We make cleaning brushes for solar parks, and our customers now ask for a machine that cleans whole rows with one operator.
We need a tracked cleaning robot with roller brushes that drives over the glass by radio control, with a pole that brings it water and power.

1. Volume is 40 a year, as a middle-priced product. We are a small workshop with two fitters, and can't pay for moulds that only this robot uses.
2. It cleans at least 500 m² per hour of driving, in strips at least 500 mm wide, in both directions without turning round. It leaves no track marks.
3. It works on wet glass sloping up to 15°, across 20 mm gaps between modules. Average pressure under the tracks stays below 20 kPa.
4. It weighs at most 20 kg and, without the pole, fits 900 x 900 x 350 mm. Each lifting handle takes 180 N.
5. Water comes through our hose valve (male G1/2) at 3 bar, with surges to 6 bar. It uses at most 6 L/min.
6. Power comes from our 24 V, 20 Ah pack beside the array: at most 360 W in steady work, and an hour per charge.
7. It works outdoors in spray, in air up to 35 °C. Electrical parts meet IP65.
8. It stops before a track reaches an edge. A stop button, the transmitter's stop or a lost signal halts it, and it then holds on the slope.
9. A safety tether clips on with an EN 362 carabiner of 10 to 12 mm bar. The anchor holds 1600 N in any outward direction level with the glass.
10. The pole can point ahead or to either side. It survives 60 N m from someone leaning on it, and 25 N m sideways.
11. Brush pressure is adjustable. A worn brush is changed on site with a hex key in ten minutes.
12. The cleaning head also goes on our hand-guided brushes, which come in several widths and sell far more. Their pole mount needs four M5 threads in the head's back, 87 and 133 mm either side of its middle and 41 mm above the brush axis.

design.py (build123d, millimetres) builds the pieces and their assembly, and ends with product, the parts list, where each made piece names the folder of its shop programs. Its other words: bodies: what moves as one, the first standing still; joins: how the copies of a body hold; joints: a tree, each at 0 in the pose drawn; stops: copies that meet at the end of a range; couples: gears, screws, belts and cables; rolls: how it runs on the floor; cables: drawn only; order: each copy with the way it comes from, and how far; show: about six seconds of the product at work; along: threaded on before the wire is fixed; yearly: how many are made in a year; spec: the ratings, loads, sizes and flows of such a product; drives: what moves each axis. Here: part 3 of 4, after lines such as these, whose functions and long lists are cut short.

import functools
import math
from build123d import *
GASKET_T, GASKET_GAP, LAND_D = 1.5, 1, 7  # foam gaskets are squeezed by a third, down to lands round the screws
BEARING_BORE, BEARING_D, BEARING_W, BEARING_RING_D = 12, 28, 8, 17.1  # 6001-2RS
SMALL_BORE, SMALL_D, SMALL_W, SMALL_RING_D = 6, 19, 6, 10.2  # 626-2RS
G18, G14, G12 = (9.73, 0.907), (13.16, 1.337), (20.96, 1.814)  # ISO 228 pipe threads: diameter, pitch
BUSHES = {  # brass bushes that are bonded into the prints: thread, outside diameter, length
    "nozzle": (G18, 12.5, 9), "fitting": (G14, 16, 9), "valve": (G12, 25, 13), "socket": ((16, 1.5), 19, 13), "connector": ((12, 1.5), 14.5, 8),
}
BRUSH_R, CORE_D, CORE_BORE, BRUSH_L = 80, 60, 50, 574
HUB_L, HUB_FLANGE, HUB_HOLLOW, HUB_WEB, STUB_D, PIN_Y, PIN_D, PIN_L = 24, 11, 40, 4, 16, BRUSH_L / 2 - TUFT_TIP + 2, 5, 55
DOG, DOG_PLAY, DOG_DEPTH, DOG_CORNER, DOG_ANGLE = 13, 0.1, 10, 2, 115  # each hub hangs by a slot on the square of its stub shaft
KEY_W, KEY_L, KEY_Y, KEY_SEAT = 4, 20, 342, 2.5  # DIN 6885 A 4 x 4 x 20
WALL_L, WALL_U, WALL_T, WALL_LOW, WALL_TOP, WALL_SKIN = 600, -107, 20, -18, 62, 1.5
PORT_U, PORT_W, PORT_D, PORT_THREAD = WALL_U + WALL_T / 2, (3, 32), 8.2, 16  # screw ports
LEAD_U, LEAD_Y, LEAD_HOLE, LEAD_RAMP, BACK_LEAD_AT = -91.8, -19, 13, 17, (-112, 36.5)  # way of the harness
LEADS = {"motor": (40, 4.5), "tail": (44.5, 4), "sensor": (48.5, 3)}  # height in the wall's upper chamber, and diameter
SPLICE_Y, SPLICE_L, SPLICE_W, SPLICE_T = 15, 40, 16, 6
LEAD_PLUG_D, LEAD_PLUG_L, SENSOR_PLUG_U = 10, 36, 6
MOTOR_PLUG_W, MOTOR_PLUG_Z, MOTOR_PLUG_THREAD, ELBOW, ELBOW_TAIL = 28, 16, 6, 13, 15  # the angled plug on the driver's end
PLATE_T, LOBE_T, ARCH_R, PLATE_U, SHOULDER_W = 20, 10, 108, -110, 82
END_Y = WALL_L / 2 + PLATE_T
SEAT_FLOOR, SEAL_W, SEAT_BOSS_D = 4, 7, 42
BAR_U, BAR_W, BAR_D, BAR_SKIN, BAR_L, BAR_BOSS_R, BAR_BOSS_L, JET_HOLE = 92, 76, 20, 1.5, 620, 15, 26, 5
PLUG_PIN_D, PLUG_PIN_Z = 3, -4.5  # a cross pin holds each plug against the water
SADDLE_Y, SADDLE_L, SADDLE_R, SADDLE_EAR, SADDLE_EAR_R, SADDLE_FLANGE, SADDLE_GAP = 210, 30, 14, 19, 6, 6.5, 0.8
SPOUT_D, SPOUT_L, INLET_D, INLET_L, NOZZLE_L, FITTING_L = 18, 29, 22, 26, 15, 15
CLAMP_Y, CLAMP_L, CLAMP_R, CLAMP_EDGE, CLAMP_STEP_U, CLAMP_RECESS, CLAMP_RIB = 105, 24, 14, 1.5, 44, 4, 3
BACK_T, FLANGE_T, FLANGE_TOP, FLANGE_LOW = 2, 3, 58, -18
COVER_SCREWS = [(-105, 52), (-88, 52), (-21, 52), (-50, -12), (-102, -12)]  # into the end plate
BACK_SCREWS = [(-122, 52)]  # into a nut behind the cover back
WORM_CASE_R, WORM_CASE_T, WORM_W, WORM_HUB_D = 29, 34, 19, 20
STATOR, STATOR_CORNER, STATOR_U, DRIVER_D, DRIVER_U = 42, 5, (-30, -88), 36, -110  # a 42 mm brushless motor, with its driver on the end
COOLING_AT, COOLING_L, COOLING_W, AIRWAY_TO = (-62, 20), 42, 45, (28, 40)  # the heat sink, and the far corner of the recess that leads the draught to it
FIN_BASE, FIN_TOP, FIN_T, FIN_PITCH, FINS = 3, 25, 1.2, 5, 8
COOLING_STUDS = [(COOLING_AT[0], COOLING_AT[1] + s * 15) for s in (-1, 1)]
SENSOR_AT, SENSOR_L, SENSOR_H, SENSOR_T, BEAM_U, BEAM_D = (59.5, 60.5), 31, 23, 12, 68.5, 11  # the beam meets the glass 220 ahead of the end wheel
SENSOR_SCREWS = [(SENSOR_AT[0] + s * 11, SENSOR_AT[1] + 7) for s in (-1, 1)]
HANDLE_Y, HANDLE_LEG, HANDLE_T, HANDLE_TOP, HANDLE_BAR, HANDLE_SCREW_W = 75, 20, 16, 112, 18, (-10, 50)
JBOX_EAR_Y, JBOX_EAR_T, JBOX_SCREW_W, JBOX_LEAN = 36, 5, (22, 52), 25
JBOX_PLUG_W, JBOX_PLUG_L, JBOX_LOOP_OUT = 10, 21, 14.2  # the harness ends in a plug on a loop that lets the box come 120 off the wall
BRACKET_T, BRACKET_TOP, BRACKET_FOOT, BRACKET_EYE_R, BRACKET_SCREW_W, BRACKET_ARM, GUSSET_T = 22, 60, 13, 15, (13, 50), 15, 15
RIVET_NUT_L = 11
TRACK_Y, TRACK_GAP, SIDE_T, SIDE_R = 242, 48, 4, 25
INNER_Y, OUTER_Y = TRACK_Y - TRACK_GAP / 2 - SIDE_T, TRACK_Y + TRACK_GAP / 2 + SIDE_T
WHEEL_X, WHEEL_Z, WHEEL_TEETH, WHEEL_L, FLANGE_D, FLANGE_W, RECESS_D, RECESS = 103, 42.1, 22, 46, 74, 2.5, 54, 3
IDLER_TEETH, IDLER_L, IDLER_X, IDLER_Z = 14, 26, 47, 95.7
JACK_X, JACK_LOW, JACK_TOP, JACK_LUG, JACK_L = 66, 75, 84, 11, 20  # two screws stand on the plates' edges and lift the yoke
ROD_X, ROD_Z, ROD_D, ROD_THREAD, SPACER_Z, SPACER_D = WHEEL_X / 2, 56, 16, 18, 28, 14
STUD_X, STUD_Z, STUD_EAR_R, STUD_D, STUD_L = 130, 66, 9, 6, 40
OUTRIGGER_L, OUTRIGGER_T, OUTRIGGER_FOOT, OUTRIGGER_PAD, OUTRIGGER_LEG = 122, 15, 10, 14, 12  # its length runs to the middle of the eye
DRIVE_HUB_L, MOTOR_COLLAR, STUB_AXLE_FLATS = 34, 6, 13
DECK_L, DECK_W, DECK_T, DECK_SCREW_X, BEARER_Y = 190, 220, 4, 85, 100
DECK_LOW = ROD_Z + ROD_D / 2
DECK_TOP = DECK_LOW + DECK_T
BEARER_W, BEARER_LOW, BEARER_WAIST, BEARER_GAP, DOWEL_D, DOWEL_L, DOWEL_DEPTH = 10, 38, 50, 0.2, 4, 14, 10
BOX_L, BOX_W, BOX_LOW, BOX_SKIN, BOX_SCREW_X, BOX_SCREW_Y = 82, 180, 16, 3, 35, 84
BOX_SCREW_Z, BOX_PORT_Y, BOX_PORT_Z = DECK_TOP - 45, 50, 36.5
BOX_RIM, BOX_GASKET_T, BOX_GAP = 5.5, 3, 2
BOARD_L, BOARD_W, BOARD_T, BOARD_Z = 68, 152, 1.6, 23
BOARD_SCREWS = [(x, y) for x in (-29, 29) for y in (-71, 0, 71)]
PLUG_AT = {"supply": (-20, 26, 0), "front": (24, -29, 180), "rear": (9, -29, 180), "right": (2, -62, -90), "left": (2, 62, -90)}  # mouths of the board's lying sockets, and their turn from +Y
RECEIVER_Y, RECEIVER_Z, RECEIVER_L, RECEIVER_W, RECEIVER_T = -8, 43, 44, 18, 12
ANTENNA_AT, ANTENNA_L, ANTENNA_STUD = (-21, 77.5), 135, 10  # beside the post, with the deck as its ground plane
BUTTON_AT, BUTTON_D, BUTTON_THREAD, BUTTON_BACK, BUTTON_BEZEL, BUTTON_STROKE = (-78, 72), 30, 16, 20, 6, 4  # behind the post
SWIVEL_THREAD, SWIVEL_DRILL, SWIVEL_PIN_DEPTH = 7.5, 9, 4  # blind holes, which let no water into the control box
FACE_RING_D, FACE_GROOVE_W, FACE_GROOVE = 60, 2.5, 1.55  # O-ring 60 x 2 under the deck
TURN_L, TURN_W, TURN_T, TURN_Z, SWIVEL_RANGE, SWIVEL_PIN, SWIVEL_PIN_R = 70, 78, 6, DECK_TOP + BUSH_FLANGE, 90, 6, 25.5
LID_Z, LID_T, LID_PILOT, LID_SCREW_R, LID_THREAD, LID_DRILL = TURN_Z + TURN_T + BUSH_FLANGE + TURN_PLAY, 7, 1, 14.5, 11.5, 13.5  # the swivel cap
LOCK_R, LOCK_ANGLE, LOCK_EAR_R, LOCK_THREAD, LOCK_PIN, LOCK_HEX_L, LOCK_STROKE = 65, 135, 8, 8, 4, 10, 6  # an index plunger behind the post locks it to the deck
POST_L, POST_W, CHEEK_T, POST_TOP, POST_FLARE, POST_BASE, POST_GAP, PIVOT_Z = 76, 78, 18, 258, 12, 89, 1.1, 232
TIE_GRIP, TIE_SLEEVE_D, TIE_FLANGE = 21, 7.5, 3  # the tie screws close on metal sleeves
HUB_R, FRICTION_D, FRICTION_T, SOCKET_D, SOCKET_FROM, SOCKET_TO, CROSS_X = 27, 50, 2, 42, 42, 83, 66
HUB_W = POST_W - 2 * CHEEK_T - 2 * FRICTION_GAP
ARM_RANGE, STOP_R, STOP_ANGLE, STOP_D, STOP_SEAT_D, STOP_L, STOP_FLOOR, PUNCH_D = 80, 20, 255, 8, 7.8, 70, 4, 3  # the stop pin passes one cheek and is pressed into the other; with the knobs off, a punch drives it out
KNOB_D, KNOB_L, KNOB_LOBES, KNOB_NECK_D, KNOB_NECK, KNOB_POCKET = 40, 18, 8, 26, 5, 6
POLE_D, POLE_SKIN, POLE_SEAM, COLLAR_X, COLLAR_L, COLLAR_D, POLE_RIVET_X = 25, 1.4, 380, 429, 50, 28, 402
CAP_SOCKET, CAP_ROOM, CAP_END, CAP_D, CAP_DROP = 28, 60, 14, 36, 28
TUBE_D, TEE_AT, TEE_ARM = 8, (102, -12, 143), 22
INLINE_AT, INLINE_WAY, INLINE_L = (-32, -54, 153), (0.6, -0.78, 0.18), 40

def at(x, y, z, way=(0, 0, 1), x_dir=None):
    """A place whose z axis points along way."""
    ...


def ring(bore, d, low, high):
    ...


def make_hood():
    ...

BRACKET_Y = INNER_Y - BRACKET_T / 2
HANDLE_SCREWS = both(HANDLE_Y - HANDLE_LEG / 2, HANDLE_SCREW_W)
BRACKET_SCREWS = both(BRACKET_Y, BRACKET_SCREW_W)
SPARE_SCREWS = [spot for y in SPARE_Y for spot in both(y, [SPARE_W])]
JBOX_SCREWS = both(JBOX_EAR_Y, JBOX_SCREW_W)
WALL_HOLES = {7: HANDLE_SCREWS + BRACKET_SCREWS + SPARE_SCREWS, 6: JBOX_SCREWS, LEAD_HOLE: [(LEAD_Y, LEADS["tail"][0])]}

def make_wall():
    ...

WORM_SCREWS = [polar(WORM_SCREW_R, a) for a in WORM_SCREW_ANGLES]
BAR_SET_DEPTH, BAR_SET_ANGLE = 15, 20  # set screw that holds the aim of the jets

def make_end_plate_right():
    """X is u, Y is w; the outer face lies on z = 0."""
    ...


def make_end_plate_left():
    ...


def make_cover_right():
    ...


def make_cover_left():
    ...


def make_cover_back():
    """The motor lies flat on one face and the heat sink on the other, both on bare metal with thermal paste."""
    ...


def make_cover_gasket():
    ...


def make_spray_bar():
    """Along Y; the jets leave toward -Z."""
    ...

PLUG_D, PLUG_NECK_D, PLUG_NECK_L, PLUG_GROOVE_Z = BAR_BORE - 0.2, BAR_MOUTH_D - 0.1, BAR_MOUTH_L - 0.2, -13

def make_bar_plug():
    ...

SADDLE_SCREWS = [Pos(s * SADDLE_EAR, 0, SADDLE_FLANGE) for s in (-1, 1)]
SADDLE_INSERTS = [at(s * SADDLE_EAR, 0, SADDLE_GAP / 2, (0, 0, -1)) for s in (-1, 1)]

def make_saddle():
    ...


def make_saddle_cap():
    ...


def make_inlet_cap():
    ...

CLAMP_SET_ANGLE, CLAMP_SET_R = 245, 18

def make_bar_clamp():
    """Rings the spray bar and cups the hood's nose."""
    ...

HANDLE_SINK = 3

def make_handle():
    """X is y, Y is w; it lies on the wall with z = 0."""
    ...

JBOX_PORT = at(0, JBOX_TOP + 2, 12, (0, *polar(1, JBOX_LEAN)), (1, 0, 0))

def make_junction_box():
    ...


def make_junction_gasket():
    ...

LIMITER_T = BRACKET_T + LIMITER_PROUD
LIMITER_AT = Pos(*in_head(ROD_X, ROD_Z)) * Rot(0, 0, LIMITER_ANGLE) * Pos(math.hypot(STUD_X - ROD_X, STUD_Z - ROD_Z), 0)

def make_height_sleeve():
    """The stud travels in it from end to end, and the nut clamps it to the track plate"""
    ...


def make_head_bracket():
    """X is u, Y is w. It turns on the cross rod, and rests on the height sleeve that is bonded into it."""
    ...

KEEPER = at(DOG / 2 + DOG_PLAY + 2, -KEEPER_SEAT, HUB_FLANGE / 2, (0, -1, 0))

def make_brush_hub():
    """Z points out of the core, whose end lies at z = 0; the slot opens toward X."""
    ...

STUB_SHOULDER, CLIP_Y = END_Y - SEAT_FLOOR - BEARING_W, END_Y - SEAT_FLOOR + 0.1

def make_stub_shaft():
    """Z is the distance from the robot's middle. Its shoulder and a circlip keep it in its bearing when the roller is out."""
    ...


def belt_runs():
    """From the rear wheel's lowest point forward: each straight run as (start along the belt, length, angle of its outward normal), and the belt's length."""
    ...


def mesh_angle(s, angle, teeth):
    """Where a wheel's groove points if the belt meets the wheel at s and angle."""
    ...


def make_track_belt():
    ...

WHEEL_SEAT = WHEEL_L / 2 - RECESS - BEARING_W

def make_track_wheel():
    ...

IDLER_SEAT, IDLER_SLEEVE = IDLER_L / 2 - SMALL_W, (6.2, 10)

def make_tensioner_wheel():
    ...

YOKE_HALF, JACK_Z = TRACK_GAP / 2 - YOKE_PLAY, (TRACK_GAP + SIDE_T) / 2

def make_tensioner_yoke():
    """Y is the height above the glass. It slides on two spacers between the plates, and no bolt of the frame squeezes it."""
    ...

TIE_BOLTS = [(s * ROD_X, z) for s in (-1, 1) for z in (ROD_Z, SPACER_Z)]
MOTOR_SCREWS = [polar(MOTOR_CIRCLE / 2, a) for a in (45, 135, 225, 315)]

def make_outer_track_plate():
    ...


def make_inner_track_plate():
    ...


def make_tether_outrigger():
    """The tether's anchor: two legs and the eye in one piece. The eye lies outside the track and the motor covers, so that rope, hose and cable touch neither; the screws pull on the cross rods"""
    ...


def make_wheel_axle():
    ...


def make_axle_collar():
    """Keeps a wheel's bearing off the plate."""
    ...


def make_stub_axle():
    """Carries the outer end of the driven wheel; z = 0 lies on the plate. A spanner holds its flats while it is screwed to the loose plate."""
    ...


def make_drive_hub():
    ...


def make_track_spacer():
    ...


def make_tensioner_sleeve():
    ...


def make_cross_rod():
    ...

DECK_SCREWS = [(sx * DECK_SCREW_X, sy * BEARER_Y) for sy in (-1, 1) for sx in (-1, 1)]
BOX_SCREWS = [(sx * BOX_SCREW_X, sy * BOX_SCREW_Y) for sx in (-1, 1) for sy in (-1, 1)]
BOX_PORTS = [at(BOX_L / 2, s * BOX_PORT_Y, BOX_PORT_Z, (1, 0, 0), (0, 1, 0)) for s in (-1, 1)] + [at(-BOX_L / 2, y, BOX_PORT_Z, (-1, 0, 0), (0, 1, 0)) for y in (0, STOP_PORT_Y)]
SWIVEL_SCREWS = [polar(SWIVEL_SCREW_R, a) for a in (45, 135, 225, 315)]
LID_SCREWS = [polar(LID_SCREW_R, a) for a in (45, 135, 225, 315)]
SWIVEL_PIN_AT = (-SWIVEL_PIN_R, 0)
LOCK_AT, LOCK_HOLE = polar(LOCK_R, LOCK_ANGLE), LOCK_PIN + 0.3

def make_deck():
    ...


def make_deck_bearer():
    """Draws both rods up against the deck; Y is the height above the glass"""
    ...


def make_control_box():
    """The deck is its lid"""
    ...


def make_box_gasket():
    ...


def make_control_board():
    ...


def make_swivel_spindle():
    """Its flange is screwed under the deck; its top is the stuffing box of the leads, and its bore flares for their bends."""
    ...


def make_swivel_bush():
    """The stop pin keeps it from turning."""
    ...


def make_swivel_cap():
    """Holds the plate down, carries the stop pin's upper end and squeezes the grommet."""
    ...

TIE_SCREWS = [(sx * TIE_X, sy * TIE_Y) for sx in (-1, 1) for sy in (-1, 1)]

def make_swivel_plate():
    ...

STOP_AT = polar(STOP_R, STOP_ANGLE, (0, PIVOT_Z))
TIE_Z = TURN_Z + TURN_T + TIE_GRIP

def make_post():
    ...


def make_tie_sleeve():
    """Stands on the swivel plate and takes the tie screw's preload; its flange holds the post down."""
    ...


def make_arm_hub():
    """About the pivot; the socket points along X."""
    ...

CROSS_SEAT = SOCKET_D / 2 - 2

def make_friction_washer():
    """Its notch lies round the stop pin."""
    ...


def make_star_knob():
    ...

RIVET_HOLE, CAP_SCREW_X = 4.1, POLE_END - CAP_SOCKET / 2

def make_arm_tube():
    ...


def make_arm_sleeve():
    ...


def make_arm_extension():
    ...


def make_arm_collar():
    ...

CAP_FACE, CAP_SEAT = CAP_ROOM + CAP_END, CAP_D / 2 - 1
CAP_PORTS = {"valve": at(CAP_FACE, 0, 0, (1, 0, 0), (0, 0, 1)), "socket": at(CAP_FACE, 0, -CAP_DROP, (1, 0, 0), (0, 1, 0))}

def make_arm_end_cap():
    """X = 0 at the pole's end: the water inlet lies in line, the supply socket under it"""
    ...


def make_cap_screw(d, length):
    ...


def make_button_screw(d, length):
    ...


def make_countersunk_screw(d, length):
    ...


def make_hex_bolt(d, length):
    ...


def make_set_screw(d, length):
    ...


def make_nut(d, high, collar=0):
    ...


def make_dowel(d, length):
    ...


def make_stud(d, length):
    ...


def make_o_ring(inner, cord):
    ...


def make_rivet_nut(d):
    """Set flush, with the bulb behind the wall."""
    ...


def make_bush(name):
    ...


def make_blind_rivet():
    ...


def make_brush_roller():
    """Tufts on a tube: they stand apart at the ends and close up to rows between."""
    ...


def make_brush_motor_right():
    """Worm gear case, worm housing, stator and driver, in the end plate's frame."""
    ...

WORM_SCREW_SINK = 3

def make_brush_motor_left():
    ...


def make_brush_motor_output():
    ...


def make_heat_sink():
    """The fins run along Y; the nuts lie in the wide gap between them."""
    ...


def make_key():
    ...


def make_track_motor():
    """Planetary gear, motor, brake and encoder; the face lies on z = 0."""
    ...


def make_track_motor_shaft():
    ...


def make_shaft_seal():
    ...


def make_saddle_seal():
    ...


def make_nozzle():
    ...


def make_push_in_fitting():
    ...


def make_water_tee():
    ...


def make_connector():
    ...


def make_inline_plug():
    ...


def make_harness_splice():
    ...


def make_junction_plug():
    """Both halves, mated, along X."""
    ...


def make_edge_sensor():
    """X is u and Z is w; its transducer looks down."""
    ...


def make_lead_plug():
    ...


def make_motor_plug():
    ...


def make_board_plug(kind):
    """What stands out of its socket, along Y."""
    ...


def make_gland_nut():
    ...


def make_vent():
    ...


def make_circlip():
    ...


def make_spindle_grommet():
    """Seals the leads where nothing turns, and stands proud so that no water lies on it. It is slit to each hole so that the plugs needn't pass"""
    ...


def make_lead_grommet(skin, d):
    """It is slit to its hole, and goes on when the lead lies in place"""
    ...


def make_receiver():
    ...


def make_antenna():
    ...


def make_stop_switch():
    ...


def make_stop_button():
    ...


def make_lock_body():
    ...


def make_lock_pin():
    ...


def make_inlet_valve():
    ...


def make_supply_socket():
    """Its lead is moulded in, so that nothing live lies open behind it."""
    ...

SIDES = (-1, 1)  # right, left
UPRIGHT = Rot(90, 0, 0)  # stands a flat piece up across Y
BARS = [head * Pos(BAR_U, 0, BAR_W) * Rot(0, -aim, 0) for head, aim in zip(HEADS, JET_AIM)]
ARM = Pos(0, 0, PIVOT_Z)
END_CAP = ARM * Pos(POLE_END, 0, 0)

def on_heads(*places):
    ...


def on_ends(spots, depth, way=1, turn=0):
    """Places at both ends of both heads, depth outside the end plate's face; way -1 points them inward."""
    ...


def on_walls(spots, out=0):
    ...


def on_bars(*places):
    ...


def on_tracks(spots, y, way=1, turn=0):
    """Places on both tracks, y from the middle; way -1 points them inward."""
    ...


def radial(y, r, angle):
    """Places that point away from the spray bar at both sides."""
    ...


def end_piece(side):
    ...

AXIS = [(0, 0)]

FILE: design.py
JETS = [Pos(0, y, 0) * Rot(0, 180, 0) for y in (-SADDLE_Y, 0, SADDLE_Y)]
REAR, MIDDLE, DRIVE, IDLER = (-WHEEL_X, WHEEL_Z), (0, WHEEL_Z), (WHEEL_X, WHEEL_Z), (IDLER_X, IDLER_Z)
TURN = {spot: mesh_angle(spot[0] + WHEEL_X, -90, WHEEL_TEETH) for spot in (REAR, MIDDLE, DRIVE)}
TURN[IDLER] = mesh_angle(sum(belt_runs()[0][1][:2]), belt_runs()[0][1][2], IDLER_TEETH)
WHEEL_BEARINGS = [at(x, s * (TRACK_Y + k * WHEEL_SEAT), z, (0, s * k, 0)) for s in SIDES for (x, z), k in ((REAR, -1), (REAR, 1), (MIDDLE, -1), (MIDDLE, 1), (DRIVE, 1))]
IDLER_BEARINGS = [at(IDLER_X, s * (TRACK_Y + k * IDLER_SEAT), IDLER_Z, (0, s * k, 0)) for s in SIDES for k in (-1, 1)]
STUDS = [(STUD_X, STUD_Z), (-STUD_X, STUD_Z)]
LOW_BOLTS, HIGH_BOLTS = [[spot for spot in TIE_BOLTS if spot[1] == z] for z in (SPACER_Z, ROD_Z)]
KNOB_SEAT = POST_W / 2 + KNOB_L - KNOB_POCKET
RECEIVER_AT = Pos(BOX_L / 2 - BOX_SKIN, RECEIVER_Y, RECEIVER_Z) * Rot(0, 0, 180)
DOWNWARD = (0, 0, -1)
CONNECTORS = [box * JBOX_PORT for box in on_walls(AXIS, GASKET_GAP)]
HUBS = on_ends(AXIS, BRUSH_L / 2 - END_Y, turn=DOG_ANGLE)
PIN_TURN = Rot(0, 0, DOG_ANGLE - 90)
SENSOR_Y = WALL_L / 2 + SENSOR_T / 2
SOCKETS = {name: Pos(x, y, BOARD_Z + BOARD_T) * Rot(0, 0, turn) for name, (x, y, turn) in PLUG_AT.items()}
NOZZLES, FITTINGS = on_bars(*[jet * Pos(0, 0, SPOUT_L) for jet in JETS]), on_bars(Pos(0, 0, INLET_L))

PLACES = {
    "Deck": [Pos(0, 0, DECK_TOP)],
    "Cross rod": [Pos(s * ROD_X, 0, ROD_Z) * UPRIGHT for s in (1, -1)],
    "Rod dowel": [at(s * ROD_X, -BEARER_Y, ROD_Z, DOWNWARD) for s in (1, -1)],
    "Deck bearer": [Pos(0, s * BEARER_Y, 0) * UPRIGHT for s in SIDES],
    "Deck washer": [Pos(x, y, DECK_TOP) for x, y in DECK_SCREWS],
    "Deck screw": [Pos(x, y, DECK_TOP + 1) for x, y in DECK_SCREWS],
    "Stop switch": [Pos(*BUTTON_AT, DECK_TOP)],
    "Stop button": [Pos(*BUTTON_AT, DECK_TOP)],
    "Stop switch nut": [at(*BUTTON_AT, DECK_LOW, DOWNWARD, (0, 1, 0))],
    "Antenna": [Pos(*ANTENNA_AT, DECK_TOP)],
    "Antenna nut": [at(*ANTENNA_AT, DECK_LOW, DOWNWARD, (1, 0, 0))],
    "Control box": [Pos()],
    "Box gasket": [Pos(0, 0, DECK_LOW - BOX_GAP / 2)],
    "Box screw": [at(x, y, BOX_SCREW_Z, DOWNWARD) for x, y in BOX_SCREWS],
    "Control board": [Pos(0, 0, BOARD_Z)],
    "Board insert": [Pos(x, y, BOARD_Z) for x, y in BOARD_SCREWS],
    "Board screw": [Pos(x, y, BOARD_Z + BOARD_T) for x, y in BOARD_SCREWS],
    "Supply plug": [SOCKETS["supply"]],
    "Head plug": [SOCKETS["front"], SOCKETS["rear"]],
    "Track plug": [SOCKETS["right"], SOCKETS["left"]],
    "Radio receiver": [RECEIVER_AT],
    "Track connector": BOX_PORTS[:2],
    "Box vent": BOX_PORTS[2:3],
    "Stop connector": BOX_PORTS[3:],
    "Gland nut": [port * at(0, 0, -BOX_SKIN, DOWNWARD, (1, 0, 0)) for port in BOX_PORTS],
    "Swivel spindle": [Pos()],
    "Swivel screw": [Pos(x, y, DECK_TOP) for x, y in SWIVEL_SCREWS],
    "Swivel bush": [at(0, 0, TURN_Z, DOWNWARD, (1, 0, 0)), Pos(0, 0, TURN_Z + TURN_T)],

    "Flange O-ring": [Pos(0, 0, DECK_LOW - FACE_GROOVE / 2)],
    "Swivel stop pin": [Pos(*SWIVEL_PIN_AT, DECK_LOW - SWIVEL_PIN_DEPTH)],
    "Spindle grommet": [Pos()],
    "Swivel cap": [Pos(0, 0, LID_Z)],
    "Swivel cap screw": [Pos(x, y, LID_Z + LID_T) for x, y in LID_SCREWS],
    "Swivel plate": [Pos(0, 0, TURN_Z)],
    "Post": [Pos()],
    "Tie sleeve": [Pos(x, y, TIE_Z) for x, y in TIE_SCREWS],
    "Tie screw": [Pos(x, y, TIE_Z + TIE_FLANGE) for x, y in TIE_SCREWS],
    "Lock body": [Pos(*LOCK_AT, TURN_Z + TURN_T)],
    "Lock pin": [Pos(*LOCK_AT, TURN_Z + TURN_T)],
    "Arm stop pin": [at(STOP_AT[0], STOP_FLOOR - POST_W / 2, STOP_AT[1], (0, 1, 0))],
    "Friction washer": [at(0, s * HUB_W / 2, PIVOT_Z, (0, s, 0), (STOP_AT[0], 0, STOP_AT[1] - PIVOT_Z)) for s in SIDES],
    "Star knob": [at(0, s * POST_W / 2, PIVOT_Z, (0, s, 0), (0, 0, 1)) for s in SIDES],
    "Pivot bolt": [at(0, -KNOB_SEAT, PIVOT_Z, (0, -1, 0), (0, 0, 1))],
    "Pivot nut": [at(0, KNOB_SEAT, PIVOT_Z, (0, 1, 0), (0, 0, 1))],
    "Water tee": [Pos(*TEE_AT)],
    "Arm hub": [ARM],
    "Arm tube": [ARM],
    "Arm sleeve": [ARM],
    "Arm extension": [ARM],
    "Arm collar": [ARM * at(COLLAR_X, 0, 0, (1, 0, 0))],
    "Arm rivet": [ARM * at(POLE_RIVET_X, POLE_D / 2, 0, (0, 1, 0))],
    "Arm end cap": [END_CAP],
    "Cross screw": [ARM * Pos(CROSS_X, 0, CROSS_SEAT + 1)],
    "End cap screw": [ARM * Pos(CAP_SCREW_X, 0, CAP_SEAT)],
    "Cross nut": [ARM * at(CROSS_X, 0, -CROSS_SEAT, DOWNWARD), ARM * at(CAP_SCREW_X, 0, -CAP_SEAT, DOWNWARD)],
    "Valve bush": [END_CAP * CAP_PORTS["valve"]],
    "Inlet valve": [END_CAP * CAP_PORTS["valve"]],
    "Socket bush": [END_CAP * CAP_PORTS["socket"]],
    "Supply socket": [END_CAP * CAP_PORTS["socket"]],
    "Inline plug": [at(*INLINE_AT, INLINE_WAY)],
    "Inner track plate": [Pos(0, s * (INNER_Y + SIDE_T / 2) + SIDE_T / 2, 0) * UPRIGHT for s in SIDES],
    "Outer track plate": [Pos(0, s * (OUTER_Y - SIDE_T / 2) + SIDE_T / 2, 0) * UPRIGHT for s in SIDES],
    "Track belt": [Pos(0, s * TRACK_Y, 0) * UPRIGHT for s in SIDES],
    "Track wheel": [Pos(x, s * TRACK_Y, z) * UPRIGHT * Rot(0, 0, TURN[x, z]) for s in SIDES for x, z in (REAR, MIDDLE, DRIVE)],
    "Wheel bearing inner": WHEEL_BEARINGS,
    "Wheel bearing outer": WHEEL_BEARINGS,
    "Wheel axle": on_tracks([REAR, MIDDLE], TRACK_Y),
    "Axle collar": on_tracks([REAR, MIDDLE], INNER_Y + SIDE_T) + on_tracks([REAR, MIDDLE], OUTER_Y - SIDE_T, -1),
    "Stub axle": on_tracks([DRIVE], OUTER_Y - SIDE_T, -1),
    "Drive hub": on_tracks([DRIVE], INNER_Y + MOTOR_COLLAR, turn=TURN[DRIVE]),
    "Track motor": on_tracks([DRIVE], INNER_Y),
    "Track motor shaft": on_tracks([DRIVE], INNER_Y, turn=TURN[DRIVE]),
    "Track motor screw": on_tracks([(WHEEL_X + x, WHEEL_Z + z) for x, z in MOTOR_SCREWS], INNER_Y + SIDE_T),
    "Inner axle screw": on_tracks([REAR, MIDDLE], INNER_Y, -1),
    "Outer axle screw": on_tracks([REAR, MIDDLE, DRIVE], OUTER_Y),
    "Track spacer": on_tracks(TIE_BOLTS, TRACK_Y),
    "Rod screw": [at(x, -OUTER_Y, z, (0, -1, 0)) for x, z in HIGH_BOLTS],
    "Tether outrigger": [Pos(0, OUTER_Y, ROD_Z)],  # on the uphill side; it fits either
    "Outrigger screw": [at(x, OUTER_Y + OUTRIGGER_FOOT, z, (0, 1, 0)) for x, z in HIGH_BOLTS],
    "Spacer screw": on_tracks(LOW_BOLTS, OUTER_Y),
    "Spacer washer": on_tracks(LOW_BOLTS, INNER_Y, -1),
    "Spacer nut": on_tracks(LOW_BOLTS, INNER_Y - 1.6, -1),
    "Tensioner yoke": [Pos(ROD_X, s * TRACK_Y, 0) * UPRIGHT for s in SIDES],
    "Jack insert": [at(JACK_X, s * TRACK_Y + k * JACK_Z, JACK_LOW, DOWNWARD) for s in SIDES for k in (-1, 1)],
    "Jack screw": [Pos(JACK_X, s * TRACK_Y + k * JACK_Z, WHEEL_Z + SIDE_R + JACK_L) for s in SIDES for k in (-1, 1)],
    "Tensioner wheel": [Pos(IDLER_X, s * TRACK_Y, IDLER_Z) * UPRIGHT * Rot(0, 0, TURN[IDLER]) for s in SIDES],
    "Tensioner bearing inner": IDLER_BEARINGS,
    "Tensioner bearing outer": IDLER_BEARINGS,
    "Tensioner sleeve": on_tracks([IDLER], TRACK_Y),
    "Tensioner washer": on_tracks([IDLER], TRACK_Y + YOKE_HALF),
    "Tensioner bolt": on_tracks([IDLER], TRACK_Y + YOKE_HALF + 1.6, turn=90),
    "Tensioner nut": on_tracks([IDLER], TRACK_Y - YOKE_HALF, -1),
    "Height stud": on_tracks(STUDS, INNER_Y + SIDE_T, -1),
    "Height washer": on_tracks(STUDS, INNER_Y - LIMITER_T, -1),
    "Height nut": on_tracks(STUDS, INNER_Y - LIMITER_T - 1.6, -1),
    "Head bracket": on_heads(*[Pos(0, s * BRACKET_Y, 0) * UPRIGHT for s in SIDES]),
    "Height sleeve": on_heads(*[Pos(0, s * (INNER_Y - LIMITER_T / 2), 0) * UPRIGHT * LIMITER_AT for s in SIDES]),
    "Bracket screw": on_walls(BRACKET_SCREWS, BRACKET_FOOT),
    "Wall": on_heads(UPRIGHT),
    "Hood": on_heads(UPRIGHT),
    "Rivet nut M5": on_walls(WALL_HOLES[7]),
    "Rivet nut M4": on_walls(JBOX_SCREWS),
    "Harness splice": on_heads(Pos(LEAD_U, SPLICE_Y, LEADS["tail"][0])),
    "Wall grommet": on_walls(WALL_HOLES[LEAD_HOLE]),
    "Spare screw, thread lock": on_walls(SPARE_SCREWS),
    "Handle": on_walls(AXIS),
    "Handle screw": on_walls(HANDLE_SCREWS, HANDLE_T - HANDLE_SINK),
    "Junction gasket": on_walls(AXIS, GASKET_GAP / 2),
    "Junction box": on_walls(AXIS, GASKET_GAP),
    "Junction screw": on_walls(JBOX_SCREWS, GASKET_GAP + JBOX_EAR_T),
    "Junction plug": on_walls([(0, JBOX_PLUG_W)], JBOX_LOOP_OUT),
    "Connector bush": CONNECTORS,
    "Head connector": CONNECTORS,
    "End plate right": end_piece(-1),
    "End plate left": end_piece(1),
    "Cover back": on_heads(*[Pos(0, s * (END_Y + BACK_T / 2) + BACK_T / 2, 0) * UPRIGHT for s in SIDES]),
    "Sink stud": on_ends(COOLING_STUDS, BACK_T, -1),
    "Heat sink": on_ends([COOLING_AT], 0, -1),
    "Sink nut": on_ends(COOLING_STUDS, -FIN_BASE, -1),
    "Back grommet": on_ends([BACK_LEAD_AT], BACK_T),
    "Motor cover right": end_piece(-1),
    "Motor cover left": end_piece(1),
    "Brush motor right": end_piece(-1),
    "Brush motor left": end_piece(1),
    "Brush motor output": on_ends(AXIS, 0, turn=DOG_ANGLE),
    "Motor plug": on_heads(*[at(DRIVER_U, s * (END_Y + MOTOR_PLUG_Z), MOTOR_PLUG_W, (-1, 0, 0), DOWNWARD) for s in SIDES]),
    "Cover gasket": on_heads(*[Pos(0, s * (END_Y + BACK_T + GASKET_GAP / 2), 0) * UPRIGHT for s in SIDES]),
    "Wall screw": on_ends([(PORT_U, w) for w in PORT_W], -8),
    "Plate insert": on_ends(COVER_SCREWS + WORM_SCREWS, 0),
    "Back nut": on_ends(BACK_SCREWS, 0, -1),
    "Cover screw": on_ends(COVER_SCREWS + BACK_SCREWS, BACK_T + GASKET_GAP + FLANGE_T),
    "Brush motor screw": on_ends(WORM_SCREWS, BACK_T + WORM_CASE_T - WORM_SCREW_SINK),
    "Edge sensor": on_heads(*[Pos(SENSOR_AT[0], s * SENSOR_Y, SENSOR_AT[1]) for s in SIDES]),
    "Sensor insert": on_ends(SENSOR_SCREWS, SENSOR_T - PLATE_T, -1),
    "Sensor screw": on_ends(SENSOR_SCREWS, -PLATE_T, -1),
    "Sensor plug": on_heads(*[at(SENSOR_PLUG_U, s * SENSOR_Y, LEADS["sensor"][0], (1, 0, 0)) for s in SIDES]),
    "Brush bearing inner": on_ends(AXIS, -SEAT_FLOOR, -1),
    "Brush bearing outer": on_ends(AXIS, -SEAT_FLOOR, -1),
    "Shaft seal": on_ends(AXIS, SEAL_W - PLATE_T, -1),
    "Brush roller": on_heads(UPRIGHT * PIN_TURN),
    "Brush hub": HUBS,
    "Keeper screw": [hub * KEEPER for hub in HUBS],
    "Stub shaft": on_ends(AXIS, -END_Y, turn=DOG_ANGLE),
    "Stub circlip": on_ends(AXIS, CLIP_Y - END_Y, turn=DOG_ANGLE),
    "Brush key": on_ends(AXIS, KEY_Y - END_Y, turn=DOG_ANGLE),
    "Brush pin": on_heads(*[UPRIGHT * PIN_TURN * at(-PIN_L / 2, 0, -s * PIN_Y, (1, 0, 0)) for s in SIDES]),
    "Spray bar": BARS,
    "Bar plug": on_bars(*[at(0, s * BAR_L / 2, 0, (0, s, 0), (0, 0, 1)) for s in SIDES]),
    "Plug pin": on_bars(*[Pos(0, s * (BAR_L / 2 + PLUG_PIN_Z), -BAR_D / 2) for s in SIDES]),
    "Plug O-ring": on_bars(*[at(0, s * (BAR_L / 2 + PLUG_GROOVE_Z), 0, (0, s, 0)) for s in SIDES]),
    "Bar insert": radial(END_Y - BAR_SET_DEPTH, BAR_BOSS_R - 0.3, BAR_SET_ANGLE),
    "Bar set screw": radial(END_Y - BAR_SET_DEPTH, BAR_D / 2 + 5, BAR_SET_ANGLE),
    "Bar clamp": on_heads(*[Pos(0, s * CLAMP_Y, 0) * UPRIGHT for s in SIDES]),
    "Clamp insert": radial(CLAMP_Y, CLAMP_SET_R, CLAMP_SET_ANGLE),
    "Clamp set screw": radial(CLAMP_Y, BAR_D / 2 + 10, CLAMP_SET_ANGLE),
    "Saddle": on_bars(*JETS),
    "Saddle cap": on_bars(*[Pos(0, s * SADDLE_Y, 0) for s in SIDES]),
    "Inlet cap": BARS,
    "Saddle seal": on_bars(*JETS, Pos()),
    "Saddle insert": on_bars(*[Pos(0, y, 0) * insert for y in (-SADDLE_Y, SADDLE_Y, 0) for insert in SADDLE_INSERTS]),
    "Saddle screw": on_bars(*[jet * screw for jet in JETS for screw in SADDLE_SCREWS]),
    "Nozzle bush": NOZZLES,
    "Fan nozzle": NOZZLES,
    "Fitting bush": FITTINGS,
    "Push-in fitting": FITTINGS,
}


def copies(name, piece):
    return [place * piece for place in PLACES[name]]


if __name__ == "__main__":
    assembly = Compound(children=[
        *copies("Deck", make_deck()),  # Deck
        *copies("Cross rod", make_cross_rod()),  # Cross rod
        *copies("Rod dowel", make_dowel(DOWEL_D, DOWEL_L)),  # Rod dowel
        *copies("Deck bearer", make_deck_bearer()),  # Deck bearer
        *copies("Deck washer", ring(5.3, 10, 0, 1)),  # Deck washer
        *copies("Deck screw", make_button_screw(5, 16)),  # Deck screw
        *copies("Stop switch", make_stop_switch()),  # Stop switch
        *copies("Stop button", make_stop_button()),  # Stop button
        *copies("Stop switch nut", make_nut(BUTTON_THREAD, 8)),  # Stop switch nut
        *copies("Antenna", make_antenna()),  # Antenna
        *copies("Antenna nut", make_nut(6, 3)),  # Antenna nut
        *copies("Control box", make_control_box()),  # Control box
        *copies("Box gasket", make_box_gasket()),  # Box gasket
        *copies("Box screw", make_cap_screw(4, 45)),  # Box screw
        *copies("Control board", make_control_board()),  # Control board
        *copies("Board insert", ring(3, 4, -4, 0)),  # Board insert
        *copies("Board screw", make_cap_screw(3, 6)),  # Board screw
        *copies("Supply plug", make_board_plug("supply")),  # Supply plug
        *copies("Head plug", make_board_plug("head")),  # Head plug
        *copies("Track plug", make_board_plug("track")),  # Track plug
        *copies("Radio receiver", make_receiver()),  # Radio receiver
        *copies("Track connector", make_connector()),  # Track connector
        *copies("Box vent", make_vent()),  # Box vent
        *copies("Stop connector", make_connector()),  # Stop connector
        *copies("Gland nut", make_gland_nut()),  # Gland nut
        *copies("Swivel spindle", make_swivel_spindle()),  # Swivel spindle
        *copies("Swivel screw", make_countersunk_screw(4, 10)),  # Swivel screw
        *copies("Swivel bush", make_swivel_bush()),  # Swivel bush
        *copies("Flange O-ring", make_o_ring(FACE_RING_D, 2)),  # Flange O-ring
        *copies("Swivel stop pin", make_dowel(SWIVEL_PIN, 24)),  # Swivel stop pin
        *copies("Spindle grommet", make_spindle_grommet()),  # Spindle grommet
        *copies("Swivel cap", make_swivel_cap()),  # Swivel cap
        *copies("Swivel cap screw", make_cap_screw(4, 16)),  # Swivel cap screw
        *copies("Swivel plate", make_swivel_plate()),  # Swivel plate
        *copies("Post", make_post()),  # Post
        *copies("Tie sleeve", make_tie_sleeve()),  # Tie sleeve
        *copies("Tie screw", make_cap_screw(5, 30)),  # Tie screw
        *copies("Lock body", make_lock_body()),  # Lock body
        *copies("Lock pin", make_lock_pin()),  # Lock pin
        *copies("Arm stop pin", make_dowel(STOP_D, STOP_L)),  # Arm stop pin
        *copies("Friction washer", make_friction_washer()),  # Friction washer
        *copies("Star knob", make_star_knob()),  # Star knob
        *copies("Pivot bolt", make_hex_bolt(8, 110)),  # Pivot bolt
        *copies("Pivot nut", make_nut(8, 6.8)),  # Pivot nut
        *copies("Water tee", make_water_tee()),  # Water tee
        *copies("Arm hub", make_arm_hub()),  # Arm hub
        *copies("Arm tube", make_arm_tube()),  # Arm tube
        *copies("Arm sleeve", make_arm_sleeve()),  # Arm sleeve
        *copies("Arm extension", make_arm_extension()),  # Arm extension
        *copies("Arm collar", make_arm_collar()),  # Arm collar
        *copies("Arm rivet", make_blind_rivet()),  # Arm rivet
        *copies("Arm end cap", make_arm_end_cap()),  # Arm end cap
        *copies("Cross screw", make_cap_screw(5, 45)),  # Cross screw
        *copies("End cap screw", make_cap_screw(5, 40)),  # End cap screw
        *copies("Cross nut", make_nut(5, 4.7, 1.5)),  # Cross nut
        *copies("Valve bush", make_bush("valve")),  # Valve bush
        *copies("Inlet valve", make_inlet_valve()),  # Inlet valve
        *copies("Socket bush", make_bush("socket")),  # Socket bush
        *copies("Supply socket", make_supply_socket()),  # Supply socket
        *copies("Inline plug", make_inline_plug()),  # Inline plug
        *copies("Inner track plate", make_inner_track_plate()),  # Inner track plate
        *copies("Outer track plate", make_outer_track_plate()),  # Outer track plate
        *copies("Track belt", make_track_belt()),  # Track belt
        *copies("Track wheel", make_track_wheel()),  # Track wheel
        *copies("Wheel bearing inner", ring(BEARING_BORE, BEARING_RING_D, 0, BEARING_W)),  # Wheel bearing inner
        *copies("Wheel bearing outer", ring(BEARING_RING_D + 0.6, BEARING_D, 0, BEARING_W)),  # Wheel bearing outer
        *copies("Wheel axle", make_wheel_axle()),  # Wheel axle
        *copies("Axle collar", make_axle_collar()),  # Axle collar
        *copies("Stub axle", make_stub_axle()),  # Stub axle
        *copies("Drive hub", make_drive_hub()),  # Drive hub
        *copies("Track motor", make_track_motor()),  # Track motor
        *copies("Track motor shaft", make_track_motor_shaft()),  # Track motor shaft
        *copies("Track motor screw", make_button_screw(4, 12)),  # Track motor screw
        *copies("Inner axle screw", make_cap_screw(6, 14)),  # Inner axle screw
        *copies("Outer axle screw", make_cap_screw(6, 14)),  # Outer axle screw
        *copies("Track spacer", make_track_spacer()),  # Track spacer
        *copies("Rod screw", make_cap_screw(6, 70)),  # Rod screw
        *copies("Tether outrigger", make_tether_outrigger()),  # Tether outrigger
        *copies("Outrigger screw", make_cap_screw(6, 80)),  # Outrigger screw
        *copies("Spacer screw", make_cap_screw(6, 70)),  # Spacer screw
        *copies("Spacer washer", ring(6.4, 12, 0, 1.6)),  # Spacer washer
        *copies("Spacer nut", make_nut(6, 5.2, 1.8)),  # Spacer nut
        *copies("Tensioner yoke", make_tensioner_yoke()),  # Tensioner yoke
        *copies("Jack insert", ring(4, 5, -6, 0)),  # Jack insert
        *copies("Jack screw", make_cap_screw(4, JACK_L)),  # Jack screw
        *copies("Tensioner wheel", make_tensioner_wheel()),  # Tensioner wheel
        *copies("Tensioner bearing inner", ring(SMALL_BORE, SMALL_RING_D, 0, SMALL_W)),  # Tensioner bearing inner
        *copies("Tensioner bearing outer", ring(SMALL_RING_D + 0.6, SMALL_D, 0, SMALL_W)),  # Tensioner bearing outer
        *copies("Tensioner sleeve", make_tensioner_sleeve()),  # Tensioner sleeve
        *copies("Tensioner washer", ring(6.4, 12, 0, 1.6)),  # Tensioner washer
        *copies("Tensioner bolt", make_hex_bolt(6, 60)),  # Tensioner bolt
        *copies("Tensioner nut", make_nut(6, 5.2, 1.8)),  # Tensioner nut
        *copies("Height stud", make_stud(STUD_D, STUD_L)),  # Height stud
        *copies("Height washer", ring(6.4, 18, 0, 1.6)),  # Height washer
        *copies("Height nut", make_nut(6, 5.2, 1.8)),  # Height nut
        *copies("Head bracket", make_head_bracket()),  # Head bracket
        *copies("Height sleeve", make_height_sleeve()),  # Height sleeve
        *copies("Bracket screw", make_cap_screw(5, 25)),  # Bracket screw
        *copies("Wall", make_wall()),  # Wall
        *copies("Hood", make_hood()),  # Hood
        *copies("Rivet nut M5", make_rivet_nut(5)),  # Rivet nut M5
        *copies("Rivet nut M4", make_rivet_nut(4)),  # Rivet nut M4
        *copies("Harness splice", make_harness_splice()),  # Harness splice
        *copies("Wall grommet", make_lead_grommet(WALL_SKIN, LEADS["tail"][1])),  # Wall grommet
        *copies("Spare screw, thread lock", make_cap_screw(5, 10)),  # Spare screw, thread lock
        *copies("Handle", make_handle()),  # Handle
        *copies("Handle screw", make_cap_screw(5, 25)),  # Handle screw
        *copies("Junction gasket", make_junction_gasket()),  # Junction gasket
        *copies("Junction box", make_junction_box()),  # Junction box
        *copies("Junction screw", make_cap_screw(4, 16)),  # Junction screw
        *copies("Junction plug", make_junction_plug()),  # Junction plug
        *copies("Connector bush", make_bush("connector")),  # Connector bush
        *copies("Head connector", make_connector()),  # Head connector
        *copies("End plate right", make_end_plate_right()),  # End plate right
        *copies("End plate left", make_end_plate_left()),  # End plate left
        *copies("Cover back", make_cover_back()),  # Cover back
        *copies("Sink stud", make_stud(3, 10)),  # Sink stud
        *copies("Heat sink", make_heat_sink()),  # Heat sink
        *copies("Sink nut", make_nut(3, 2.4, 1.6)),  # Sink nut
        *copies("Back grommet", make_lead_grommet(BACK_T, LEADS["motor"][1])),  # Back grommet
        *copies("Motor cover right", make_cover_right()),  # Motor cover right
        *copies("Motor cover left", make_cover_left()),  # Motor cover left
        *copies("Brush motor right", make_brush_motor_right()),  # Brush motor right
        *copies("Brush motor left", make_brush_motor_left()),  # Brush motor left
        *copies("Brush motor output", make_brush_motor_output()),  # Brush motor output
        *copies("Motor plug", make_motor_plug()),  # Motor plug
        *copies("Cover gasket", make_cover_gasket()),  # Cover gasket
        *copies("Wall screw", make_cap_screw(5, 25)),  # Wall screw
        *copies("Plate insert", ring(4, 5, -6, 0)),  # Plate insert
        *copies("Back nut", make_nut(4, 3.2, 1.8)),  # Back nut
        *copies("Cover screw", make_button_screw(4, 12)),  # Cover screw
        *copies("Brush motor screw", make_cap_screw(4, 40)),  # Brush motor screw
        *copies("Edge sensor", make_edge_sensor()),  # Edge sensor
        *copies("Sensor insert", ring(3, 4, -4, 0)),  # Sensor insert
        *copies("Sensor screw", make_cap_screw(3, 16)),  # Sensor screw
        *copies("Sensor plug", make_lead_plug()),  # Sensor plug
        *copies("Brush bearing inner", ring(BEARING_BORE, BEARING_RING_D, 0, BEARING_W)),  # Brush bearing inner
        *copies("Brush bearing outer", ring(BEARING_RING_D + 0.6, BEARING_D, 0, BEARING_W)),  # Brush bearing outer
        *copies("Shaft seal", make_shaft_seal()),  # Shaft seal
        *copies("Brush roller", make_brush_roller()),  # Brush roller
        *copies("Brush hub", make_brush_hub()),  # Brush hub
        *copies("Keeper screw", make_cap_screw(4, 40)),  # Keeper screw
        *copies("Stub shaft", make_stub_shaft()),  # Stub shaft
        *copies("Stub circlip", make_circlip()),  # Stub circlip
        *copies("Brush key", make_key()),  # Brush key
        *copies("Brush pin", make_dowel(PIN_D, PIN_L)),  # Brush pin
        *copies("Spray bar", make_spray_bar()),  # Spray bar
        *copies("Bar plug", make_bar_plug()),  # Bar plug
        *copies("Plug pin", make_dowel(PLUG_PIN_D, BAR_D)),  # Plug pin
        *copies("Plug O-ring", make_o_ring(13.5, 2)),  # Plug O-ring
        *copies("Bar insert", ring(4, 5, -4, 0)),  # Bar insert
        *copies("Bar set screw", make_set_screw(4, 5)),  # Bar set screw
        *copies("Bar clamp", make_bar_clamp()),  # Bar clamp
        *copies("Clamp insert", ring(4, 5, -6, 0)),  # Clamp insert
        *copies("Clamp set screw", make_set_screw(4, 10)),  # Clamp set screw
        *copies("Saddle", make_saddle()),  # Saddle
        *copies("Saddle cap", make_saddle_cap()),  # Saddle cap
        *copies("Inlet cap", make_inlet_cap()),  # Inlet cap
        *copies("Saddle seal", make_saddle_seal()),  # Saddle seal
        *copies("Saddle insert", ring(3, 4, -4, 0)),  # Saddle insert
        *copies("Saddle screw", make_cap_screw(3, 12)),  # Saddle screw
        *copies("Nozzle bush", make_bush("nozzle")),  # Nozzle bush
        *copies("Fan nozzle", make_nozzle()),  # Fan nozzle
        *copies("Fitting bush", make_bush("fitting")),  # Fitting bush
        *copies("Push-in fitting", make_push_in_fitting()),  # Push-in fitting
    ])


# ---------------------------------------------------------------- product
YELLOW, WHITE, BLACK, RUBBER = "#e6d000 plastic", "#e9edf0 plastic", "black plastic", "black rubber"
BRIGHT, PLATE, TUBE = "aluminium", "#9a9ea2 anodised", "#1f7ae0 plastic"
TRACK_MOTOR = "planetary gear motor 42 mm, 24 V 35 W, 33:1 in two stages, 2.9 N m at 91 rpm, IP65, with Hall encoder and spring-applied brake 0.2 N m"
# 0.125 N m x 11.5 x 0.77 is 1.1 N m at 350 rpm. The command sets the voltage, not the speed, so the two motors of a brush share its load.
BRUSH_MOTOR = "brushless worm gear motor 42 mm, 24 V 52 W, 4000 rpm, 11.5:1, hollow keyed output, IP65, with built-in driver: 3.5 A limit, stall and 80 C cut-outs, open-collector fault output, M8 socket"
# Its 24.5 W of loss leave by the heat sink (0.39 W/K dry, 0.7 in the spray) and by cover and back (0.26): 73 C dry and 61 C wet, in air of 35 C.
STOP_SWITCH = "emergency stop switch 16 mm, 30 mm latching mushroom, one positive-opening NC contact 30 V 2 A, IP67, with moulded lead"
INDEX_PLUNGER = "index plunger M8x1, 4 mm pin, 6 mm stroke, spring return"
ENDS, HANDS = ("front", "rear"), ("right", "left")


def spot(place, x=0, y=0, z=0):
    return [round(v, 3) for v in (place * Pos(x, y, z)).position]


def heading(place, way):
    return [round(v, 5) + 0 for v in ((place * Pos(way)).position - place.position).normalized()]


def made(folder, material, finish, **more):
    return {"folder": folder, "material": material, "finish": finish, **more}


def bought(name, material, finish, grams, **more):
    return {"bought": name, "material": material, "finish": finish, "grams": grams, **more}


def steel(name):
    return {"bought": name, "material": "stainless steel 304", "finish": "stainless steel"}


def bearing_ring(size, finish="stainless steel"):
    return {"bought": f"BEARING {size}", "material": "stainless steel 420", "finish": finish}


def thread(d, pitch, start, end, male=True):
    return {"male": male, "d": d, "pitch": pitch, "from": [0, 0, start], "to": [0, 0, end]}


def port(size, start, end):
    return {"male": False, "d": size[0], "pitch": size[1], "from": start, "to": end}

def motor_socket(side):
    return port((8, 1), *[(DRIVER_U + depth, MOTOR_PLUG_W, side * MOTOR_PLUG_Z) for depth in (0, MOTOR_PLUG_THREAD + 2)])


def brass_bush(name, size):
    (d, pitch), outside, length = BUSHES[name]
    return bought(f"threaded insert {size}, {outside} x {length}", "brass CW617N", "brass", round(0.0066 * (outside**2 - d**2) * length, 1), threads=[thread(d, pitch, 0, -length, male=False)])


# But for the pivot bolt, screws without a lock nut carry a dry locking patch to DIN 267-28, which leaves the prints unharmed
PIECES = {
    "Deck": made("deck", "aluminium 5052-H32", PLATE),
    "Cross rod": made("cross_rod", "aluminium 6061-T6", BRIGHT),
    "Rod dowel": steel("ISO2338 4x14"),
    "Deck bearer": made("deck_bearer", "aluminium 5052-H32", BRIGHT),
    "Deck washer": steel("ISO7089 M5"),
    "Deck screw": steel("ISO7380 M5x16"),
    "Stop switch": bought(STOP_SWITCH, "PA6", YELLOW, 9, threads=[thread(BUTTON_THREAD, 1, 0, -14)]),
    "Stop button": bought(STOP_SWITCH, "PA6", "#d01818 plastic", 6),
    "Stop switch nut": bought("lock nut M16x1", "PA6", BLACK, 3, threads=[thread(BUTTON_THREAD, 1, 0, 8, male=False)]),
    "Antenna": bought("whip antenna 868 MHz, 135 mm, IP67, on a sealed M6x0.75 stud, with coaxial lead and MMCX plug", "TPU", BLACK, 12, threads=[thread(6, 0.75, 0, -ANTENNA_STUD)]),
    "Antenna nut": steel("ISO4035 M6x0.75"),
    "Control box": made("control_box", "ASA", BLACK),
    "Box gasket": made("box_gasket", "foam", RUBBER),  # this and the other gaskets are self-adhesive closed-cell EPDM
    "Box screw": steel("ISO4762 M4x45"),
    "Control board": made("control_board", "FR4", "green plastic"),
    "Board insert": {"bought": "INSERT M3x4"},
    "Board screw": steel("ISO4762 M3x6"),
    "Supply plug": bought("plug XT60, 2-pole 30 A, keyed", "PA6", YELLOW, 4),
    "Head plug": bought("plug Micro-Fit 3.0, 6-pole 8.5 A, latched and keyed", "PA6", BLACK, 1),
    "Track plug": bought("plug Micro-Fit 3.0, 8-pole 8.5 A, latched and keyed", "PA6", BLACK, 1),
    "Radio receiver": bought("radio control receiver 868 MHz 5 V with serial output, MMCX antenna socket and fail-safe stop relay 30 V 1 A, on adhesive pad; sold with its transmitter", "ABS", BLACK, 14),
    "Track connector": bought("panel socket M12x1.5 with plug, 2 poles of 6 A and 6 signal poles, IP67, keyed", "zinc", "nickel", 18, threads=[thread(12, 1.5, 0, -7)]),
    "Box vent": bought("membrane vent plug M12x1.5 IP67", "PA6", BLACK, 3, threads=[thread(12, 1.5, 0, -8)]),
    "Stop connector": bought("panel socket M12x1.5 with plug, 2 poles of 4 A, IP67, keyed", "zinc", "nickel", 18, threads=[thread(12, 1.5, 0, -7)]),
    "Gland nut": bought("gland lock nut M12x1.5", "PA6", BLACK, 1, threads=[thread(12, 1.5, 0, 3, male=False)]),
    "Swivel spindle": made("swivel_spindle", "aluminium 6061-T6", BRIGHT),
    "Swivel screw": steel("ISO10642 M4x10"),
    "Swivel bush": made("swivel_bush", "acetal (POM)", WHITE),
    "Flange O-ring": {"bought": "ORING 60x2", "material": "rubber EPDM"},
    "Swivel stop pin": steel("ISO2338 6x24"),
    "Swivel plate": made("swivel_plate", "stainless steel 304", "stainless steel"),
    "Spindle grommet": bought("three-hole slit sealing insert for a 22 mm stuffing box", "rubber EPDM", RUBBER, 5),
    "Swivel cap": made("swivel_cap", "aluminium 6061-T6", BRIGHT),
    "Swivel cap screw": steel("ISO4762 M4x16"),
    "Post": made("post", "ASA", WHITE),
    "Tie sleeve": made("tie_sleeve", "aluminium 6061-T6", BRIGHT),
    "Tie screw": steel("ISO4762 M5x30"),
    "Lock body": bought(INDEX_PLUNGER, "stainless steel 303", "stainless steel", 7, threads=[thread(LOCK_THREAD, 1, 0, -TURN_T)]),
    "Lock pin": bought(INDEX_PLUNGER, "stainless steel 303", BLACK, 5),
    "Arm stop pin": steel("ISO2338 8x70"),
    "Friction washer": made("friction_washer", "rubber EPDM", "light grey rubber"),
    "Star knob": made("star_knob", "ASA", WHITE),
    "Pivot bolt": bought("hexagon bolt ISO 4014 M8x110, plain shank", "stainless steel 304", "stainless steel", 48, threads=[thread(8, 1.25, -88, -110)]),  # its head and its nut lie in the hexagon pockets of the knobs, which turn them
    "Pivot nut": steel("ISO4032 M8"),
    "Arm hub": made("arm_hub", "ASA", WHITE),
    "Arm tube": made("arm_tube", "aluminium 6063-T6", BRIGHT),
    "Arm sleeve": made("arm_sleeve", "aluminium 6063-T6", BRIGHT),
    "Arm extension": made("arm_extension", "aluminium 6063-T6", BRIGHT),
    "Arm collar": made("arm_collar", "ASA", "#dc4423 plastic"),
    "Arm rivet": bought("blind rivet ISO 15977 4x6", "aluminium 5052-H32", BRIGHT, 0.3, set=True),
    "Arm end cap": made("arm_end_cap", "ASA", WHITE),
    "Cross screw": steel("ISO4762 M5x45"),
    "End cap screw": steel("ISO4762 M5x40"),
    "Cross nut": steel("ISO7040 M5"),
    "Valve bush": brass_bush("valve", "G1/2"),
    "Inlet valve": bought("ball valve G1/2 with strainer and hose coupling, 10 bar", "PP", "grey plastic", 45, threads=[thread(*G12, 0, -CAP_END)]),
    "Socket bush": brass_bush("socket", "M16x1.5"),
    "Supply socket": bought("panel socket 2-pole 25 A, keyed, M16, IP67 front and back, with moulded 2 x 2.5 mm2 lead", "PA6", BLACK, 20, threads=[thread(16, 1.5, 0, -CAP_END)]),
    "Water tee": bought("push-in tee for 8 mm tube", "acetal (POM)", BLACK, 14),  # hangs on its three tubes, which its collets grip, and goes round with the post
    "Inline plug": bought("in-line plug and socket M16, 2 poles of 12 A and 4 signal poles, IP67, keyed", "zinc", "chrome", 30),  # hangs on its leads
    "Inner track plate": made("inner_track_plate", "aluminium 5052-H32", PLATE),
    "Outer track plate": made("outer_track_plate", "aluminium 5052-H32", PLATE),
    "Track belt": bought("toothed belt T10-650 x 40, 10 mm pitch, polyurethane with steel cords, with 6 mm rubber pads of 35 Shore A", "TPU", "#7d1c28 rubber", 290),
    "Track wheel": made("track_wheel", "ASA", YELLOW),
    "Wheel bearing inner": bearing_ring("6001"),
    "Wheel bearing outer": bearing_ring("6001"),
    "Wheel axle": made("wheel_axle", "stainless steel 303", "stainless steel"),
    "Axle collar": made("axle_collar", "aluminium 6061-T6", BRIGHT),
    "Stub axle": made("stub_axle", "stainless steel 303", "stainless steel"),
    "Drive hub": made("drive_hub", "aluminium 6061-T6", BRIGHT),
    "Track motor": bought(TRACK_MOTOR, "aluminium 6061-T6", BLACK, 560, threads=[port((4, 0.7), (x, y, 0), (x, y, -9)) for x, y in MOTOR_SCREWS]),
    "Track motor shaft": bought(TRACK_MOTOR, "stainless steel 420", "stainless steel", 30),
    "Track motor screw": steel("ISO7380 M4x12"),
    "Inner axle screw": steel("ISO4762 M6x14"),
    "Outer axle screw": steel("ISO4762 M6x14"),
    "Track spacer": made("track_spacer", "aluminium 6061-T6", BRIGHT),
    "Rod screw": steel("ISO4762 M6x70"),
    "Tether outrigger": made("tether_outrigger", "aluminium 5052-H32", PLATE),
    "Outrigger screw": steel("ISO4762 M6x80"),
    "Spacer screw": steel("ISO4762 M6x70"),
    "Spacer washer": steel("ISO7089 M6"),
    "Spacer nut": steel("ISO7040 M6"),
    "Tensioner yoke": made("tensioner_yoke", "ASA", WHITE),
    "Jack insert": {"bought": "INSERT M4x6"},
    "Jack screw": steel("ISO4762 M4x20"),
    "Tensioner wheel": made("tensioner_wheel", "ASA", YELLOW),
    "Tensioner bearing inner": bearing_ring("626"),
    "Tensioner bearing outer": bearing_ring("626", RUBBER),
    "Tensioner sleeve": made("tensioner_sleeve", "aluminium 6061-T6", BRIGHT),
    "Tensioner washer": steel("ISO7089 M6"),
    "Tensioner bolt": steel("ISO4017 M6x60"),
    "Tensioner nut": steel("ISO7040 M6"),
    "Height stud": steel("STUD M6x40"),
    "Height washer": bought("large washer ISO 7093, 6.4 x 18 x 1.6", "stainless steel 304", "stainless steel", 2.8),
    "Height nut": steel("ISO7040 M6"),
    "Head bracket": made("head_bracket", "ASA", YELLOW),
    "Height sleeve": made("height_sleeve", "aluminium 6063-T6", BRIGHT),
    "Bracket screw": steel("ISO4762 M5x25"),
    "Wall": made("wall", "aluminium 6063-T6", PLATE),
    "Hood": made("hood", "aluminium 6063-T6", "#dfe3ee anodised"),
    "Rivet nut M5": bought("blind rivet nut M5, flush head", "stainless steel 304", "stainless steel", 1.6, threads=[thread(5, 0.8, 0, -RIVET_NUT_L, male=False)], set=True),
    "Rivet nut M4": bought("blind rivet nut M4, flush head", "stainless steel 304", "stainless steel", 1.3, threads=[thread(4, 0.7, 0, -RIVET_NUT_L, male=False)], set=True),
    "Harness splice": bought("crimp splices 15 A and a 0.3 A resettable fuse in glue-lined heat-shrink sleeve", "PVC", BLACK, 6),  # made up on the bench, and lies on its leads in the wall
    "Wall grommet": bought("slit sealing grommet for a 13 mm hole in 1.5 mm sheet", "rubber EPDM", RUBBER, 0.6),
    "Spare screw, thread lock": steel("ISO4762 M5x10"),
    "Handle": made("handle", "ASA", YELLOW),
    "Handle screw": steel("ISO4762 M5x25"),
    "Junction gasket": made("junction_gasket", "foam", RUBBER),
    "Junction box": made("junction_box", "ASA", YELLOW),
    "Junction screw": steel("ISO4762 M4x16"),
    "Junction plug": bought("in-line plug and socket Micro-Fit 3.0, 6-pole 8.5 A, latched and keyed", "PA6", BLACK, 3),  # lies on its leads in the lower corner of the junction box
    "Connector bush": brass_bush("connector", "M12x1.5"),
    "Head connector": bought("panel socket M12x1.5 with plug, 2 poles of 12 A and 4 signal poles, IP67, keyed", "zinc", "nickel", 18, threads=[thread(12, 1.5, 0, -7)]),
    "End plate right": made("end_plate_right", "ASA", YELLOW),
    "End plate left": made("end_plate_left", "ASA", YELLOW),
    "Cover back": made("cover_back", "aluminium 5052-H32", "#e9edf0 paint"),
    "Sink stud": steel("STUD M3x10"),
    "Heat sink": bought("finned heat sink 42 x 45 x 25, anodised, with two 3.4 mm holes", "aluminium 6063-T6", "black anodised", 41),
    "Sink nut": steel("ISO10511 M3"),
    "Back grommet": bought("slit sealing grommet for a 13 mm hole in 2 mm sheet", "rubber EPDM", "white rubber", 0.7),
    "Motor cover right": made("motor_cover_right", "ASA", WHITE),
    "Motor cover left": made("motor_cover_left", "ASA", WHITE),
    "Brush motor right": bought(BRUSH_MOTOR, "aluminium A380", "zinc steel", 630, threads=[motor_socket(1)]),
    "Brush motor left": bought(BRUSH_MOTOR, "aluminium A380", "zinc steel", 630, threads=[motor_socket(-1)]),
    "Brush motor output": bought(BRUSH_MOTOR, "stainless steel 420", "stainless steel", 50),
    "Motor plug": bought("angled plug M8, 4 poles of 4 A, IP67, keyed", "TPU", BLACK, 5, threads=[thread(8, 1, 0, -MOTOR_PLUG_THREAD)]),  # lies open when the cover is off
    "Cover gasket": made("cover_gasket", "foam", "light grey rubber"),
    "Wall screw": steel("ISO4762 M5x25"),
    "Plate insert": {"bought": "INSERT M4x6"},
    "Back nut": steel("ISO10511 M4"),
    "Cover screw": steel("ISO7380 M4x12"),
    "Brush motor screw": steel("ISO4762 M4x40"),
    "Edge sensor": bought("ultrasonic edge sensor 31 x 23 x 12, 20 to 250 mm, 24 V 20 mA, NPN, IP67", "PBT-GF30", BLACK, 10),  # its 40 mm spot bridges the gaps between modules
    "Sensor insert": {"bought": "INSERT M3x4"},
    "Sensor screw": steel("ISO4762 M3x16"),
    "Sensor plug": bought("in-line plug and socket 10 mm, 3 poles, IP67, keyed", "TPU", BLACK, 5),  # hangs on its leads in an open pocket of the end plate
    "Brush bearing inner": bearing_ring("6001"),
    "Brush bearing outer": bearing_ring("6001"),
    "Shaft seal": bought("shaft seal DIN 3760 A 16x28x7", "rubber NBR", RUBBER, 4),
    "Brush roller": bought("roller brush 160 x 574, 0.2 mm nylon bristles tufted in a PP core 60 x 5", "PA6", "#cfc8b4 plastic", 885),
    "Brush hub": made("brush_hub", "acetal (POM)", WHITE),
    "Keeper screw": steel("ISO4762 M4x40"),
    "Stub shaft": made("stub_shaft", "stainless steel 303", "stainless steel"),
    "Stub circlip": bought("circlip DIN 471 12x1", "stainless spring steel 301", "stainless steel", 0.5, flexible=True),
    "Brush key": bought("parallel key DIN 6885 A 4x4x20", "stainless steel 304", "stainless steel", 2.4),
    "Brush pin": steel("ISO2338 5x55"),
    "Spray bar": made("spray_bar", "aluminium 6063-T6", BRIGHT),
    "Bar plug": made("bar_plug", "acetal (POM)", WHITE),
    "Plug pin": steel("ISO2338 3x20"),
    "Plug O-ring": {"bought": "ORING 13.5x2", "material": "rubber EPDM"},
    "Bar insert": {"bought": "INSERT M4x4"},
    "Bar set screw": steel("ISO4026 M4x5"),
    "Bar clamp": made("bar_clamp", "ASA", YELLOW),
    "Clamp insert": {"bought": "INSERT M4x6"},
    "Clamp set screw": steel("ISO4026 M4x10"),
    "Saddle": made("saddle", "ASA", WHITE),  # this and the inlet cap are sealed inside with the epoxy of their bushes
    "Saddle cap": made("saddle_cap", "ASA", WHITE),
    "Inlet cap": made("inlet_cap", "ASA", WHITE),
    "Saddle seal": bought("saddle seal for a 20 mm spray line", "rubber EPDM", RUBBER, 0.3),
    "Saddle insert": {"bought": "INSERT M3x4"},
    "Saddle screw": steel("ISO4762 M3x12"),
    "Nozzle bush": brass_bush("nozzle", "G1/8"),
    "Fan nozzle": bought("flat fan nozzle G1/8, 80 deg, 0.8 L/min at 3 bar", "acetal (POM)", "#f0a028 plastic", 2, threads=[thread(*G18, 0, -8)]),
    "Fitting bush": brass_bush("fitting", "G1/4"),
    "Push-in fitting": bought("push-in fitting G1/4 for 8 mm tube", "stainless steel 316", "nickel", 14, threads=[thread(*G14, 0, -8)]),
}
